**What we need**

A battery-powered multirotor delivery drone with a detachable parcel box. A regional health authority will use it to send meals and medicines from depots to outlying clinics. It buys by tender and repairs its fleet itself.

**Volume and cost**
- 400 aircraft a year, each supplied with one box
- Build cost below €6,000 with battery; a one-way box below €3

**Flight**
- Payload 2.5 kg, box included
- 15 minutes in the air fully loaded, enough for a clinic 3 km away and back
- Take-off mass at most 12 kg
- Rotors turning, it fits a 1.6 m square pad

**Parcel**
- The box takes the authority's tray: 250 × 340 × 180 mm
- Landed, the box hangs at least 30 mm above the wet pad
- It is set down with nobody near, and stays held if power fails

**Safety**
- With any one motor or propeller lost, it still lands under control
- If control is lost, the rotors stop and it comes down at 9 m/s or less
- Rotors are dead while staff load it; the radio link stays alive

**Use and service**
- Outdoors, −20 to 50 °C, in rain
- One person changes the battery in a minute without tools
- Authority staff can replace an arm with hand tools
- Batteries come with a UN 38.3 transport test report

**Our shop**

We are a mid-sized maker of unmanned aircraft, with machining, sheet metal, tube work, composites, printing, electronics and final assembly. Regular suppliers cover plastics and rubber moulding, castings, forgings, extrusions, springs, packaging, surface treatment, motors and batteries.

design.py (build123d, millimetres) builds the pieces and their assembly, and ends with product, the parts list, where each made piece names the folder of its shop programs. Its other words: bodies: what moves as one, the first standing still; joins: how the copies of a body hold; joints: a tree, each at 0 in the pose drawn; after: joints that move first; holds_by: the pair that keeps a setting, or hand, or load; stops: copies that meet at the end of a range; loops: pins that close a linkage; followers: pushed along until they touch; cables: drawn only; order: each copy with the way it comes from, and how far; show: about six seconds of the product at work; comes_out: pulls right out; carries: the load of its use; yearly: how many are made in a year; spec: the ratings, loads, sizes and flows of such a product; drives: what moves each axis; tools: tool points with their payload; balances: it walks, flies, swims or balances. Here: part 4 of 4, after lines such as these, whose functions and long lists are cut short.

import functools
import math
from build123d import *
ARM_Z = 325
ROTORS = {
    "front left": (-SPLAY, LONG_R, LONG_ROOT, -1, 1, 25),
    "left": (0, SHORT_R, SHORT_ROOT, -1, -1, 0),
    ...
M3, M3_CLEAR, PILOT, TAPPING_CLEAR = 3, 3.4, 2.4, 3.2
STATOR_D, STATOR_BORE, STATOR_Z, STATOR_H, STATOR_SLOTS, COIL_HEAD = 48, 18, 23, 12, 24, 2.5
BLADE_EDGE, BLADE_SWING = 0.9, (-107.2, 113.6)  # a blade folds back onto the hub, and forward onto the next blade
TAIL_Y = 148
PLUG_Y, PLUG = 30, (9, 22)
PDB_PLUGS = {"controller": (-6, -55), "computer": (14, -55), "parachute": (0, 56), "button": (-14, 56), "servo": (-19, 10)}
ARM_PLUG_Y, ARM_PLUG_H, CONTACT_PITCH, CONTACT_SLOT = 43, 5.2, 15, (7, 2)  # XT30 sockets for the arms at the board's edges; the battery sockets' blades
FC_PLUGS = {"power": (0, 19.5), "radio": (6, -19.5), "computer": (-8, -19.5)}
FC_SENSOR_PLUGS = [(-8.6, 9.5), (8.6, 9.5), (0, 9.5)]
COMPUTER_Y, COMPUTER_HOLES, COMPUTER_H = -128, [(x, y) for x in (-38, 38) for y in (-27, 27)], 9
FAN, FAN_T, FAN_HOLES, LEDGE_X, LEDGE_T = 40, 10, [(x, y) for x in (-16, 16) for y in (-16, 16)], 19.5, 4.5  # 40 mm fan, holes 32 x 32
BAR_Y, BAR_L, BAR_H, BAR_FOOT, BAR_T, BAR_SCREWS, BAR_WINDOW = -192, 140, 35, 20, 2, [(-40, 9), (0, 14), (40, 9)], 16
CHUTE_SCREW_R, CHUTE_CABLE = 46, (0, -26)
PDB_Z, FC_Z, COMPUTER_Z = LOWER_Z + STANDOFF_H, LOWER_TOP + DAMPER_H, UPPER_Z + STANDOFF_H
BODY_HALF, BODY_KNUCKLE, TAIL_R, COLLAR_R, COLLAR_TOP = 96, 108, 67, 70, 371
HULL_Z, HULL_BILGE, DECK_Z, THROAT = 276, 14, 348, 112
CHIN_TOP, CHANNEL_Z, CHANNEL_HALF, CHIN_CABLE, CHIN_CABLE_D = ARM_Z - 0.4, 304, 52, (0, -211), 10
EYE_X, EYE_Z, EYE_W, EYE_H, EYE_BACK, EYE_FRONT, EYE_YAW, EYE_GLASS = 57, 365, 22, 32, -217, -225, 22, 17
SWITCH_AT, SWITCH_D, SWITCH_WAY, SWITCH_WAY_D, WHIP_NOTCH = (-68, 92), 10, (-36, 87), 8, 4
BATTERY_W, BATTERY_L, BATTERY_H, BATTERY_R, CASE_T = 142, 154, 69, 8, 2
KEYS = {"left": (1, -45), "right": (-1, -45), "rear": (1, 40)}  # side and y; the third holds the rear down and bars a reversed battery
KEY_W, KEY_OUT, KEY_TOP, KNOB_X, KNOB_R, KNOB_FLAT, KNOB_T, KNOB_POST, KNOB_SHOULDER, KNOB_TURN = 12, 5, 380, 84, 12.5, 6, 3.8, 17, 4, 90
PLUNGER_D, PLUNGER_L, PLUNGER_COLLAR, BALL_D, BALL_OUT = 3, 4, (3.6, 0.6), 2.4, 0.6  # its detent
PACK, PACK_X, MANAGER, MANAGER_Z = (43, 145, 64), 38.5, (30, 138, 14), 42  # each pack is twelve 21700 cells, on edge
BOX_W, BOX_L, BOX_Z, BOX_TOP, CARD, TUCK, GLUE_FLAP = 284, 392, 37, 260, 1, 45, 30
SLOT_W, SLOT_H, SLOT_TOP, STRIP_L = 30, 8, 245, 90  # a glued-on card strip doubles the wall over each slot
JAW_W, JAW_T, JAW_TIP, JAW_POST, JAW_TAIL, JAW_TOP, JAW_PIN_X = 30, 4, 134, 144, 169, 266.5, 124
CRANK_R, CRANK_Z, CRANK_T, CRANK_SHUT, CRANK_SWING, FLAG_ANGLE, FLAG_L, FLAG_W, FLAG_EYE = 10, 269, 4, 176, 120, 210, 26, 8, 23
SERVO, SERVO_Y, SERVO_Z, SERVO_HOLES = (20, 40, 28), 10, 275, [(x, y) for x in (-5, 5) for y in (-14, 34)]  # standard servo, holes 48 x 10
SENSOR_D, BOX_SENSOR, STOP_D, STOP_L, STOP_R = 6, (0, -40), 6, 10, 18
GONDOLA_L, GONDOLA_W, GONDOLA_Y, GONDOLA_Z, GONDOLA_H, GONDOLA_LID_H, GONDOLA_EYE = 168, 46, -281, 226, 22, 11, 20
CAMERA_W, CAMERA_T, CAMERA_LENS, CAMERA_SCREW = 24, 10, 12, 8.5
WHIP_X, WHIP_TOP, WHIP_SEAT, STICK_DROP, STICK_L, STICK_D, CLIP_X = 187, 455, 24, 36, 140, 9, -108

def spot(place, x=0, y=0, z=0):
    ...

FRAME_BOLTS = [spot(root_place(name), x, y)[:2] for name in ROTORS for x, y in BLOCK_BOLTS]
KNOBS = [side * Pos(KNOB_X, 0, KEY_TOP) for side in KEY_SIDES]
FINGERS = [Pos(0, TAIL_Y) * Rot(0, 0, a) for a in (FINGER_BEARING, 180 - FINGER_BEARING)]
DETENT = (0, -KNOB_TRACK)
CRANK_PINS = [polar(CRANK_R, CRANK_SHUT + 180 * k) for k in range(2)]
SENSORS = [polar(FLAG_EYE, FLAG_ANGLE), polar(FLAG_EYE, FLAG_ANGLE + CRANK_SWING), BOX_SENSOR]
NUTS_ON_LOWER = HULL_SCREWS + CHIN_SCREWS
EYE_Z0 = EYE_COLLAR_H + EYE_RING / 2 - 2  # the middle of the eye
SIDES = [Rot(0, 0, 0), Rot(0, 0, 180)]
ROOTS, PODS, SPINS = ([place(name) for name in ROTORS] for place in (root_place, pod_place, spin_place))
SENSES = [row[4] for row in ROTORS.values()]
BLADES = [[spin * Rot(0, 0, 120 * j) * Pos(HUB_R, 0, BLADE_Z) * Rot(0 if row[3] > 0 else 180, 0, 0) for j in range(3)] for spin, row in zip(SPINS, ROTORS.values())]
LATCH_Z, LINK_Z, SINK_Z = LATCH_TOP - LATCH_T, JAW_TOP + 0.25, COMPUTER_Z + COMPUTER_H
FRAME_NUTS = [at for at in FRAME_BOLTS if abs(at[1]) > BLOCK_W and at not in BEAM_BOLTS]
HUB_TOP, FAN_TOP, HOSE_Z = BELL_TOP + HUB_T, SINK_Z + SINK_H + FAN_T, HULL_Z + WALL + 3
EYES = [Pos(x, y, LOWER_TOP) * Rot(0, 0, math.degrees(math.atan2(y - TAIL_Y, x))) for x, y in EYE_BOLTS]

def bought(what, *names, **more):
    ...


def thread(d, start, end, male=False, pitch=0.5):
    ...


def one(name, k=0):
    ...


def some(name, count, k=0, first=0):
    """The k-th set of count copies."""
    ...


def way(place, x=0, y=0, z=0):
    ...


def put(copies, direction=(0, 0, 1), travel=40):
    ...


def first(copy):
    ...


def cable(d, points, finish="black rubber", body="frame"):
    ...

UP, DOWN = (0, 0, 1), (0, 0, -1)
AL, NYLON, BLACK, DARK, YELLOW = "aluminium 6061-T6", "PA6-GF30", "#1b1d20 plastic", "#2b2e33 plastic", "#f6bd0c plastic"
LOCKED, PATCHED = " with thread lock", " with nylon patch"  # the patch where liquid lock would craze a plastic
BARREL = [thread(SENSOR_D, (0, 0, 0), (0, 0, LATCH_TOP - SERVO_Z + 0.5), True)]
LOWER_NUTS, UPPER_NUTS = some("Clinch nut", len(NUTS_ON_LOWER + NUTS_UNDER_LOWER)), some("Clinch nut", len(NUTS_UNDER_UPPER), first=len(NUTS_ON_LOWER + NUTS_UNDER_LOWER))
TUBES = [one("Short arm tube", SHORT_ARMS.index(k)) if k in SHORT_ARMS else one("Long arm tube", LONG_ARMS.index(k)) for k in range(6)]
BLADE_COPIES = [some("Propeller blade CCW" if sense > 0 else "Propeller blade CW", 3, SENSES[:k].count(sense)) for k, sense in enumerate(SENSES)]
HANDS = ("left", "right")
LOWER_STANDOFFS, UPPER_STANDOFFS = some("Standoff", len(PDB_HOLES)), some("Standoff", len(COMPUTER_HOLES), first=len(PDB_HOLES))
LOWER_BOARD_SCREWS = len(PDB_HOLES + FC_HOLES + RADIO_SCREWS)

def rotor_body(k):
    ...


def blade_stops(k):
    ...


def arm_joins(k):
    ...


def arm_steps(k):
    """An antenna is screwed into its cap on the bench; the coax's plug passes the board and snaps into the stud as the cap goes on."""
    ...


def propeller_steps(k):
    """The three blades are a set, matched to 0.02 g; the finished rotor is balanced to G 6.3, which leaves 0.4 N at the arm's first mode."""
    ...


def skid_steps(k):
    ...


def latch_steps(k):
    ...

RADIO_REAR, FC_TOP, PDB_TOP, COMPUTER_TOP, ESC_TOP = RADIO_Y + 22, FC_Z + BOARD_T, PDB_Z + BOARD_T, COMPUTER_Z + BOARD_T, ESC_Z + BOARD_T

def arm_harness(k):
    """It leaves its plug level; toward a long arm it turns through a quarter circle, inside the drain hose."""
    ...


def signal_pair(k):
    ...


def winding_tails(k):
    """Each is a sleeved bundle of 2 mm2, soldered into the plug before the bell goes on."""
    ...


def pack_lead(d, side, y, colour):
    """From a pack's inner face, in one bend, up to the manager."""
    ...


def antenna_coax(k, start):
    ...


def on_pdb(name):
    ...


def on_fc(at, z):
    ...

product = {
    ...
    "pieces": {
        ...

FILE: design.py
        **bought("millimetre-wave radar range finder, 5 V 2 W", "Radar", material="PC", finish=BLACK, grams=60), **bought("sealed snap-in two-pole push button 10 mm, latching, 30 V 1 A", "Arming button", material="PA6", finish=BLACK, grams=3),
        **bought("parachute gas ejector with its own trigger, inertial sensor, cell, two-pole stop contact and safety pin", "Parachute ejector", material="PA6-GF30", finish=DARK, grams=70),
        **bought("packed parachute 4 m2 with lines and bridle", "Parachute", material="fabric", finish="orange fabric", grams=220),
        **bought("lithium-ion battery 6S2P of 21700 cells, 22.2 V 10 Ah, 90 A, with cell taps and thermistor", "Battery pack", material="lithium cells", finish="#3c62b0 plastic", grams=900),
        **bought("battery management unit for two 6S packs: protection, balancing, thermistor inputs, 80 A fuses, two-way MOSFET switches with pre-charge, 3 A auxiliary outputs, two stop inputs", "Battery manager", material="FR4", finish="green plastic", grams=110),
        **bought("blind-mate battery connector, male, floating 1 mm, 30 V DC, 2 blades 80 A and 4 pins 3 A", "Battery plug", material="PA6-GF30 V0", finish="yellow plastic", grams=12),
        **bought("blind-mate battery connector, female, for a board, 30 V DC, 2 blades 80 A and 4 pins 3 A", "Battery socket", material="PA6-GF30 V0", finish="yellow plastic", grams=14),
        **bought("metal-geared servo 250:1 with potentiometer, 5 V 1.8 A 2 N m", "Latch servo", material="PA6", finish=BLACK, grams=48),
        **bought("metal-geared servo 250:1 with potentiometer, 5 V 1.8 A 2 N m", "Servo output", material="steel", finish="steel", grams=2, threads=[thread(M3, (0, 0, 0.2), (0, 0, 7))]),
        **bought("inductive proximity switch M6 x 0.5, 2.5 mm on all metals, 5 V", "Crank sensor", material="PA6", finish=DARK, grams=3, threads=BARREL),
        **bought("optical proximity switch M6 x 0.5, 20 mm, 5 V", "Box sensor", material="PA6", finish=DARK, grams=3, threads=BARREL),
        **bought("round spacer 6 x 10, tapped M3 through", "Stop post", material="stainless steel", finish="stainless steel", grams=1.7, threads=[thread(M3, (0, 0, STOP_L), (0, 0, 0))]),
    },
    "bodies": {
        "frame": ["Lower plate-1"],
        **{f"{name} rotor": rotor_body(k) for k, name in enumerate(ROTORS)},
        **{f"{name} blade {j + 1}": [blade] for name, blades in zip(ROTORS, BLADE_COPIES) for j, blade in enumerate(blades)},
        "crank": ["Latch crank-1", "Servo output-1", "Crank washer-1", one("Crank screw" + LOCKED), *some("Link pin" + LOCKED, 2)],
        **{f"{hand} link": [one("Latch link", k)] for k, hand in enumerate(HANDS)},
        **{f"{hand} jaw": [one("Latch jaw", k), one("Link pin" + LOCKED, 2 + k)] for k, hand in enumerate(HANDS)},
        **{f"{key} button": [one("Battery latch", k)] for k, key in enumerate(KEYS)},
        **{f"{key} detent": [one("Detent ball", k)] for k, key in enumerate(KEYS)},
        "battery": ["Battery base-1", "Battery case-1", "Battery manager-1", *some("Battery pack", 2), *some("Battery foam", 2), *some("Battery plug", 2)],
        "box": ["Parcel box-1", "Box lid-1", *some("Slot strip", 2), *some("Box seal", 2)],
    },
    "joins": [
        *[join for k in range(6) for join in arm_joins(k)],
        *[[nut, "Lower plate-1", "press"] for nut in LOWER_NUTS + LOWER_STANDOFFS], *[[nut, "Upper plate-1", "press"] for nut in UPPER_NUTS + UPPER_STANDOFFS],
        *[join for k in range(2) for join in (
            [one("Leg", k), one("Leg socket", k), "glue"], [one("Leg pin", k), one("Leg socket", k), "press"], [one("Guide cover", k), one("Leg", k), "clamp"], [one("Guide body", k), one("Leg", k), "clamp"],
            [one("Camera bezel", k), "Canopy-1", "glue"], [one("Camera window", k), one("Camera bezel", k), "glue"], [one("Sensor window", k), "Sensor pod-1", "glue"],
            [one("Battery socket", k), "Distribution board-1", "solder"], [one("Battery plug", k), "Battery base-1", "glue"], [one("Battery pack", k), "Battery base-1", "glue"], [one("Battery foam", k), one("Battery pack", k), "glue"],
            [one("Plug gasket", k), "Battery bay-1", "glue"], [one("Box seal", k), "Parcel box-1", "glue"], [one("Box seal", k), "Box lid-1", "glue"], [one("Slot strip", k), "Parcel box-1", "glue"])],
        *[[one(name, k), "Canopy-1", "press"] for name in ("Latch insert", "Spring plunger") for k in range(len(KEYS))],  # the insert is set hot
        *[join for k in range(4) for join in (
            [one("Tee half", k), one("Leg", k // 2), "glue"], [one("Tee half", k), one("Skid", k // 2), "glue"], [one("Foot post", k), one("Skid", k // 2), "glue"],
            [one("Foot boot", k), one("Foot post", k), "glue"], [one("Foot glide", k), one("Foot boot", k), "glue"], [one("Drain hose", k), "Battery bay-1", "press"])],
        ["Antenna clip-1", TUBES[2], "glue"], ["Whip clamp-1", TUBES[4], "clamp"], ["Whip insert-1", "Whip clamp-1", "press"],  # the insert is set hot
        ["Arming button-1", "Canopy-1", "snap"], ["Grommet-1", "Chin-1", "snap"], ["Lid grommet-1", "Sensor pod lid-1", "snap"], ["Plate grommet-1", "Upper plate-1", "snap"],
        ["Lid seal-1", "Parachute lid-1", "glue"], ["Lid seal-1", "Parachute canister-1", "press"],
        ["Battery manager-1", "Battery pack-2", "glue"], ["Battery case-1", "Battery base-1", "glue"],
    ],
    "joints": [
        *[{"name": f"{name} rotor", "type": "hinge", "on": "frame", "moves": f"{name} rotor", "at": spot(PODS[k], z=STATOR_Z), "axis": [0, 0, SENSES[k]]} for k, name in enumerate(ROTORS)],
        *[{"name": f"{name} blade {j + 1}", "type": "hinge", "on": f"{name} rotor", "moves": f"{name} blade {j + 1}", "at": spot(place), "axis": [0, 0, sense], "range": list(BLADE_SWING), "holds_by": "load"}
          for name, places, sense in zip(ROTORS, BLADES, SENSES) for j, place in enumerate(places)],  # its own pull, 220 N in a hover, holds a blade in line
        {"name": "latch", "type": "hinge", "on": "frame", "moves": "crank", "at": [0, 0, CRANK_Z], "axis": UP, "range": [0, CRANK_SWING]},
        *[joint for k, hand in enumerate(HANDS) for joint in (
            {"name": f"{hand} link", "type": "hinge", "on": "crank", "moves": f"{hand} link", "at": spot(SIDES[k], *CRANK_PINS[0], LINK_Z + 1), "axis": UP},
            {"name": f"{hand} jaw", "type": "slide", "on": "frame", "moves": f"{hand} jaw", "at": spot(SIDES[k], JAW_POST + 12, 0, SLOT_TOP - 2), "axis": way(SIDES[k], x=1)})],
        *[joint for k, key in enumerate(KEYS) for joint in (
            {"name": f"{key} button", "type": "hinge", "on": "frame", "moves": f"{key} button", "at": spot(KNOBS[k]), "axis": UP, "range": [0, KNOB_TURN], "holds_by": [one("Detent ball", k), one("Battery latch", k)]},
            {"name": f"{key} detent", "type": "slide", "on": "frame", "moves": f"{key} detent", "at": spot(KNOBS[k], *DETENT), "axis": UP, "range": [-BALL_OUT, 0]})],
        # The turn buttons hold the battery and the jaws the box; once freed, one is lifted by hand and the other drops by its weight.
        {"name": "battery", "type": "slide", "on": "frame", "moves": "battery", "at": [0, 0, DECK_Z], "axis": UP, "range": [0, 70], "comes_out": True, "after": {f"{key} button": KNOB_TURN for key in KEYS}, "holds_by": "hand"},
        {"name": "box", "type": "slide", "on": "frame", "moves": "box", "at": [0, 0, SLOT_TOP], "axis": DOWN, "range": [0, BOX_Z], "comes_out": True, "after": {"latch": CRANK_SWING}, "holds_by": "load"},
    ],
    "loops": [{"between": [f"{hand} link", f"{hand} jaw"], "at": spot(SIDES[k], JAW_PIN_X, 0, LINK_Z + 1), "axis": UP} for k, hand in enumerate(HANDS)],
    "stops": [{"joint": "latch", "at": 0, "between": ["Latch crank-1", "Stop post-1"]}, {"joint": "battery", "at": 0, "between": ["Battery base-1", "Battery bay-1"]},
              *[{"joint": f"{key} button", "at": at, "between": [one("Battery latch", k), "Canopy-1"]} for k, key in enumerate(KEYS) for at in (0, KNOB_TURN)], *[stop for k in range(6) for stop in blade_stops(k)]],
    "followers": [{"joint": f"{key} detent", "between": [one("Detent ball", k), one("Battery latch", k)], "toward": 1} for k, key in enumerate(KEYS)],
    # A motor gives 0.034 N m an ampere. At 0.65 N m it takes 19 A and loses 21 W in its copper and 8 W in its iron; at 1.4 K/W in the propeller's wash the winding stands 41 K over the air.
    "drives": [
        *[{"joint": f"{name} rotor", "by": [one("Motor stator", k), one("Motor rotor", k)], "rated": 0.65, "peak": 0.9, "speed": 27000} for k, name in enumerate(ROTORS)],
        {"joint": "latch", "by": ["Latch servo-1", "Servo output-1"], "rated": 1, "peak": 2, "speed": 120},
    ],
    "tools": [{"on": "Parcel box-1", "at": [0, 0, BOX_Z + CARD], "payload_kg": 2.5}],
    # Rails. 22.2 V, drives: two packs, each through 10 AWG leads, its 80 A fuse and its switch in the manager, plug and socket to the distribution board; 52 A in a loaded hover, 145 A at peak.
    #   The switches conduct both ways: the packs take the braking current, and are charged through the same plugs. Each pack has a lead for its cell taps and thermistor, each plug one for its four pins.
    #   Six arm circuits (a 30 A fuse, two 14 AWG cores on an XT30 plug, 24 A at peak, and a twisted signal pair on a GH plug) feed the speed controllers, which limit their current by a shunt.
    #   Each controller plugs onto its stator's three tails as it goes in, and carries the lamp.
    # 22.2 V, avionics, 2 A: always on, from each pack by a pin of its own and a diode, to three converters with a fuse each on the distribution board.
    # 12 V, 3 A: the vision computer and its fan. The computer feeds and reads the four cameras and the radar.
    # 5 V, 3 A: the flight controller, which feeds the radio unit and the three proximity switches through resettable fuses. The antennas' coaxes end at the radio unit.
    # 5 V, 3 A: the latch servo alone; the flight controller commands it.
    # Stop: the arming button and the parachute's trigger each pull two CUT lines to ground. Each line has its own ground wires and its own battery plug,
    #   and at either one the manager switches the drives' rail off. Latch, controller and radio stay alive,
    #   so the box is loaded with dead rotors and a falling aircraft still reports; a broken wire stops nothing in flight. The flight controller fires the parachute by the FIRE line.
    #   A resistor to ground ends each branch of the CUT lines, so the flight controller finds a broken wire before a start. The ejector's safety pin, while it is in, holds both lines to ground.
    "cables": [
        *[lead for k in range(6) for lead in (arm_harness(k), signal_pair(k), *winding_tails(k))],
        antenna_coax(1, [(22, RADIO_REAR, 318), (26, -138, 324), (29, -110, 333), (33, -50, 335), (34, -14, 335), (39, 3, 332)]),
        antenna_coax(4, [(-22, RADIO_REAR, 318), (-26, -138, 324), (-29, -110, 333), (-31, -45, 335), (-33, -18, 334), (-41, -7, 328)]),
        antenna_coax(2, [(14, RADIO_REAR, 318), (16, -138, 324), (18, -110, 333), (18, -40, 335), (21, 16, 335), (38, 47, 333)]),
        cable(1.8, [(-14, RADIO_REAR, 318), (-16, -138, 324), (-18, -110, 333), (-18, -40, 335), (-20, -14, 339), (-32, 0, 343.8), (-60, 0, 343.8), (-110, 0, 343.8), (-160, 0, 343.8), (5 - WHIP_X, 0, ARM_Z + WHIP_SEAT + 4)]),
        cable(4, [on_pdb("controller"), (-5.5, -57, 327), (-3, -68, 333), (-0.5, -80, 329), on_fc(FC_PLUGS["power"], FC_TOP)], "grey rubber"),
        cable(3, [on_fc(FC_PLUGS["radio"], FC_TOP), (6, -124, 328), (5, -134, 331), (4, -144, 324), (4, RADIO_REAR, 320)], "grey rubber"),
        cable(3.5, [on_pdb("computer"), (13.5, -57, 328), (11, -74, 336), (10, -94, 338), (10, -104, COMPUTER_Z)], "red rubber"),
        cable(3, [on_fc(FC_PLUGS["computer"], z) for z in (FC_TOP, 334, COMPUTER_Z)], "grey rubber"),

        cable(1.5, [(-36, COMPUTER_Y, COMPUTER_TOP), (-36, COMPUTER_Y, 366), (-31, COMPUTER_Y, 377), (-FAN / 2, COMPUTER_Y, FAN_TOP - FAN_T / 2)], "red rubber"),
        *[cable(2.5, [(s * 24, COMPUTER_Y - 29, COMPUTER_TOP), (s * 24, -163, 359), (s * 24, -176, 363), (s * 24, BAR_Y - 1, 363), (s * 32, -200, 363), (s * (EYE_X - CAMERA_W / 2), -198, 363)]) for s in (-1, 1)],
        *[cable(2, [(s * 8, -156, COMPUTER_Z), (s * 8, -160, 337), (s * 4, -180, 333), (s * 2, -204, 327), (s * 1.5, CHIN_CABLE[1], 314), (s * 1.5, CHIN_CABLE[1], 296), (s * 1.5, CHIN_CABLE[1], 264), (s * 1.5, -226, 252),
                    (s * 1.5, -268, 250), (s * 1.3, GONDOLA_Y, 241), (s * 1.3, GONDOLA_Y, 233), (s * 12, GONDOLA_Y, 224), (s * (EYE_X - CAMERA_W / 2), GONDOLA_Y, 227)]) for s in (-1, 1)],
        cable(2, [(0, -152, COMPUTER_Z), (0, -158, 337), (0, -180, 336), (0, -206, 330), (0, CHIN_CABLE[1] - 2.5, 316), (0, CHIN_CABLE[1] - 2.5, 296), (0, CHIN_CABLE[1] - 6, 286)]),
        cable(2.5, [(*PDB_PLUGS["servo"], z) for z in (PDB_Z, 306)] + [(-16.5, SERVO_Y, 300), (-SERVO[0] / 2, SERVO_Y, 298)], "orange rubber"),
        *[cable(1.8, [on_fc((x0, y0), FC_Z), (x0, -90, 309), (x0, -76, 302), (x * 0.8 + x0 * 0.2, y - 14, 303), (x, y - 3, 300), (x, y, SERVO_Z + 19.5)]) for (x, y), (x0, y0) in zip(SENSORS, FC_SENSOR_PLUGS)],
        *[cable(1.2, [(x, y, z) for y, z in (on_pdb("parachute")[1:], (59, 325), (69, 325), (76, 314), (82, 303), (100, 297), (116, 298), (TAIL_Y + CHUTE_CABLE[1], 306), (TAIL_Y + CHUTE_CABLE[1], 314), (TAIL_Y - 22, 321))], colour)
          for x, colour in ((-2.5, "red rubber"), (-1.25, "black rubber"), (0, "yellow rubber"), (1.25, "black rubber"), (2.5, "orange rubber"))],  # CUT 1 and its ground, FIRE, CUT 2's ground and CUT 2
        *[cable(4, [spot(eye, x, 0, EYE_Z0 + z) for x, z in ((-6, 13.8), (-5.5, 7), (0, 3), (5.5, 7), (6, 13.8))], "orange fabric") for eye in EYES],  # the bridle's two loops
        *[cable(1.6, [(x + s * 0.5, y + s * 0.8, z) for x, y, z in (on_pdb("button"), (-15, 57, 327), (-27, 75, 330), (*SWITCH_WAY, 338), (*SWITCH_WAY, DECK_Z + 1), (-42, 87.5, 355), (-54, 89, 353), (-62, 91, 350.5), (*SWITCH_AT, COLLAR_TOP - 18))], colour)
          for s, colour in ((-1, "red rubber"), (1, "orange rubber"))],  # CUT 1 and CUT 2, each a pair with its ground
        *[cable(d, [(0, s * PLUG_Y + y, DECK_Z + z) for z in (CASE_T + 8, MANAGER_Z)], colour, "battery") for s in (-1, 1) for d, y, colour in ((5.5, -CONTACT_PITCH / 2, "red rubber"), (2.5, 0, "grey rubber"), (5.5, CONTACT_PITCH / 2, "black rubber"))],
        *[pack_lead(d, s, s * y, colour) for s in (-1, 1) for d, y, colour in ((5.5, 52, "red rubber"), (5.5, 61, "black rubber"), (3.5, 6, "grey rubber"))],
    ],
    "order": [
        first("Lower plate-1"), put(LOWER_NUTS[:len(NUTS_ON_LOWER)] + LOWER_STANDOFFS), put(LOWER_NUTS[len(NUTS_ON_LOWER):], DOWN), put(some("Damper", 4)),
        {"group": "distribution", "steps": [first("Distribution board-1"), put(some("Battery socket", 2))]}, put("@distribution"), put(["Flight controller-1", "Radio unit-1"]), put(some("Board screw" + LOCKED, LOWER_BOARD_SCREWS)),
        put(some("Arm socket", 6) + some("Nose web", 2)), put(some("Web screw" + LOCKED, 4), DOWN),
        {"group": "upper plate", "steps": [first("Upper plate-1"), put(UPPER_NUTS, DOWN), put(UPPER_STANDOFFS), put("Plate grommet-1", DOWN, 15)]}, put("@upper plate"), put(some("Web screw" + LOCKED, 4, 1)),
        *[step for k in range(2) for step in ({"group": f"leg {k + 1}", "steps": [first(one("Leg socket", k)), put(one("Leg", k), way(SIDES[k], x=1)), put(one("Leg pin", k))]}, put(f"@leg {k + 1}", DOWN))],
        put("Anchor beam-1", DOWN), put(some("Frame bolt" + LOCKED, len(FRAME_BOLTS)), UP, 50), put(some("Frame nut", len(FRAME_NUTS)), DOWN),
        {"group": "latch base", "steps": [first("Latch base-1"), put(["Latch servo-1", "Servo output-1"]), put(some("Servo screw" + LOCKED, 4)),
                                          put([*some("Crank sensor", 2), "Box sensor-1"]), put(one("Stop screw" + LOCKED)), put("Stop post-1", DOWN)]},
        put("@latch base", DOWN), put(some("Latch base screw" + LOCKED, 4), DOWN),
        put("Parachute canister-1"), put("Parachute ejector-1", UP, 90), put(some("Parachute screw" + PATCHED, 3), UP, 90), put(some("Eye bolt", 2), UP, 100), put(some("Eye nut", 2), DOWN),
        {"group": "stereo bar", "steps": [first("Stereo bar-1"), put(some("Camera", 2), (0, -1, 0)), put(some("Camera screw" + LOCKED, 4), (0, 1, 0))]}, put("@stereo bar"), put(some("Bar screw" + LOCKED, 3)),
        put("Vision computer-1"), put("Heat sink-1"), put(some("Board screw" + LOCKED, 8, first=LOWER_BOARD_SCREWS)), put("Fan-1"), put("Air duct-1", UP, 110), put(some("Fan screw" + PATCHED, 4)),
        *[step for k in range(6) for step in arm_steps(k)],
        {"group": "hull", "steps": [first("Hull-1"), *(step for k, place in enumerate(FINGERS) for step in (put(one("Box guide", k), way(place, x=1)), put(some("Box guide screw", 2, k), way(place, x=-1), 20)))]},
        put("@hull", DOWN, 280), put(some("Shell screw" + PATCHED, 4), DOWN),
        {"group": "top", "steps": [first("Canopy-1"), put(some("Camera bezel", 2), (0, -1, 0)), put(some("Camera window", 2), (0, -1, 0)), put(some("Latch insert", len(KEYS))), put("Arming button-1"),
                                   *(put([one("Spring plunger", k), one("Detent ball", k)]) for k in range(len(KEYS))), put("Battery bay-1", DOWN), put(some("Canopy screw", 4), DOWN), put(some("Drain hose", 4), DOWN)]},
        put("@top", UP, 130), put(some("Shell screw" + PATCHED, 4, 1), UP, 70), put(some("Plug gasket", 2), UP, 70),
        put("Chin-1", DOWN), put("Pod bracket-1", DOWN), put("Grommet-1", DOWN, 15), put("Radar-1", DOWN, 130), put(some("Bracket screw" + PATCHED, 2) + some("Radar screw" + PATCHED, 2), DOWN),
        {"group": "pod lid", "steps": [first("Sensor pod lid-1"), put("Lid grommet-1", UP, 15), put(some("Camera", 2, 1), DOWN), put(some("Lid screw" + PATCHED, 4))]},
        {"group": "sensor pod", "steps": [first("Sensor pod-1"), put(some("Sensor window", 2)), put("@pod lid")]}, put("@sensor pod", DOWN, 70), put(some("Sensor pod screw", 4), UP, 25),
        put("Latch crank-1", DOWN), put("Crank washer-1", DOWN), put(one("Crank screw" + LOCKED), DOWN), *latch_steps(0), *latch_steps(1), *skid_steps(0), *skid_steps(1),
        *[step for k in range(6) for step in propeller_steps(k)],
        put("Parachute-1", UP, 70), {"group": "parachute lid", "steps": [first("Parachute lid-1"), put("Lid seal-1", DOWN)]}, put("@parachute lid"),
        {"group": "battery", "steps": [first("Battery base-1"), put(some("Battery plug", 2)), put(some("Battery pack", 2)), put("Battery manager-1"), put(some("Battery foam", 2)), put("Battery case-1", UP, 70)]},
        put("@battery", UP, 80), put(some("Battery latch", len(KEYS))), put(some("Latch pivot" + PATCHED, len(KEYS))),
        {"group": "box", "steps": [first("Parcel box-1"), *(put(one("Slot strip", k), way(SIDES[k], x=1)) for k in range(2)), put("Box lid-1", UP, 50), put(some("Box seal", 2))]},
        put("@box", DOWN, 270),  # with the aircraft lifted and the jaws driven open
    ],
    "show": [
        {"move": {f"{name} rotor": 1440 for name in ROTORS}, "seconds": 3, "steady": True},
        {"move": {"latch": CRANK_SWING}, "seconds": 1},
        {"move": {"box": BOX_Z}, "seconds": 0.8},
        {"move": {f"{name} rotor": 2520 for name in ROTORS}, "seconds": 2, "steady": True},
    ],
    "carries": [{"on": ["Parcel box-1"], "newtons": 25}],
    # A rotor pulls 17 N at 3,200 rpm and 0.44 N m, which is the loaded hover, and 34 N at 4,500 rpm and 0.87 N m.
    "spec": {"grams": 7400, "volts": 22.2, "watts": 1150, "run_hours": 0.25, "celsius": [-20, 50], "use": "aircraft, outdoor", "rpm": 4500,
             "loads": [{"on": one("Motor pod", k), "newtons": 34, "way": UP, "at": spot(PODS[k])} for k in range(3)]},
}
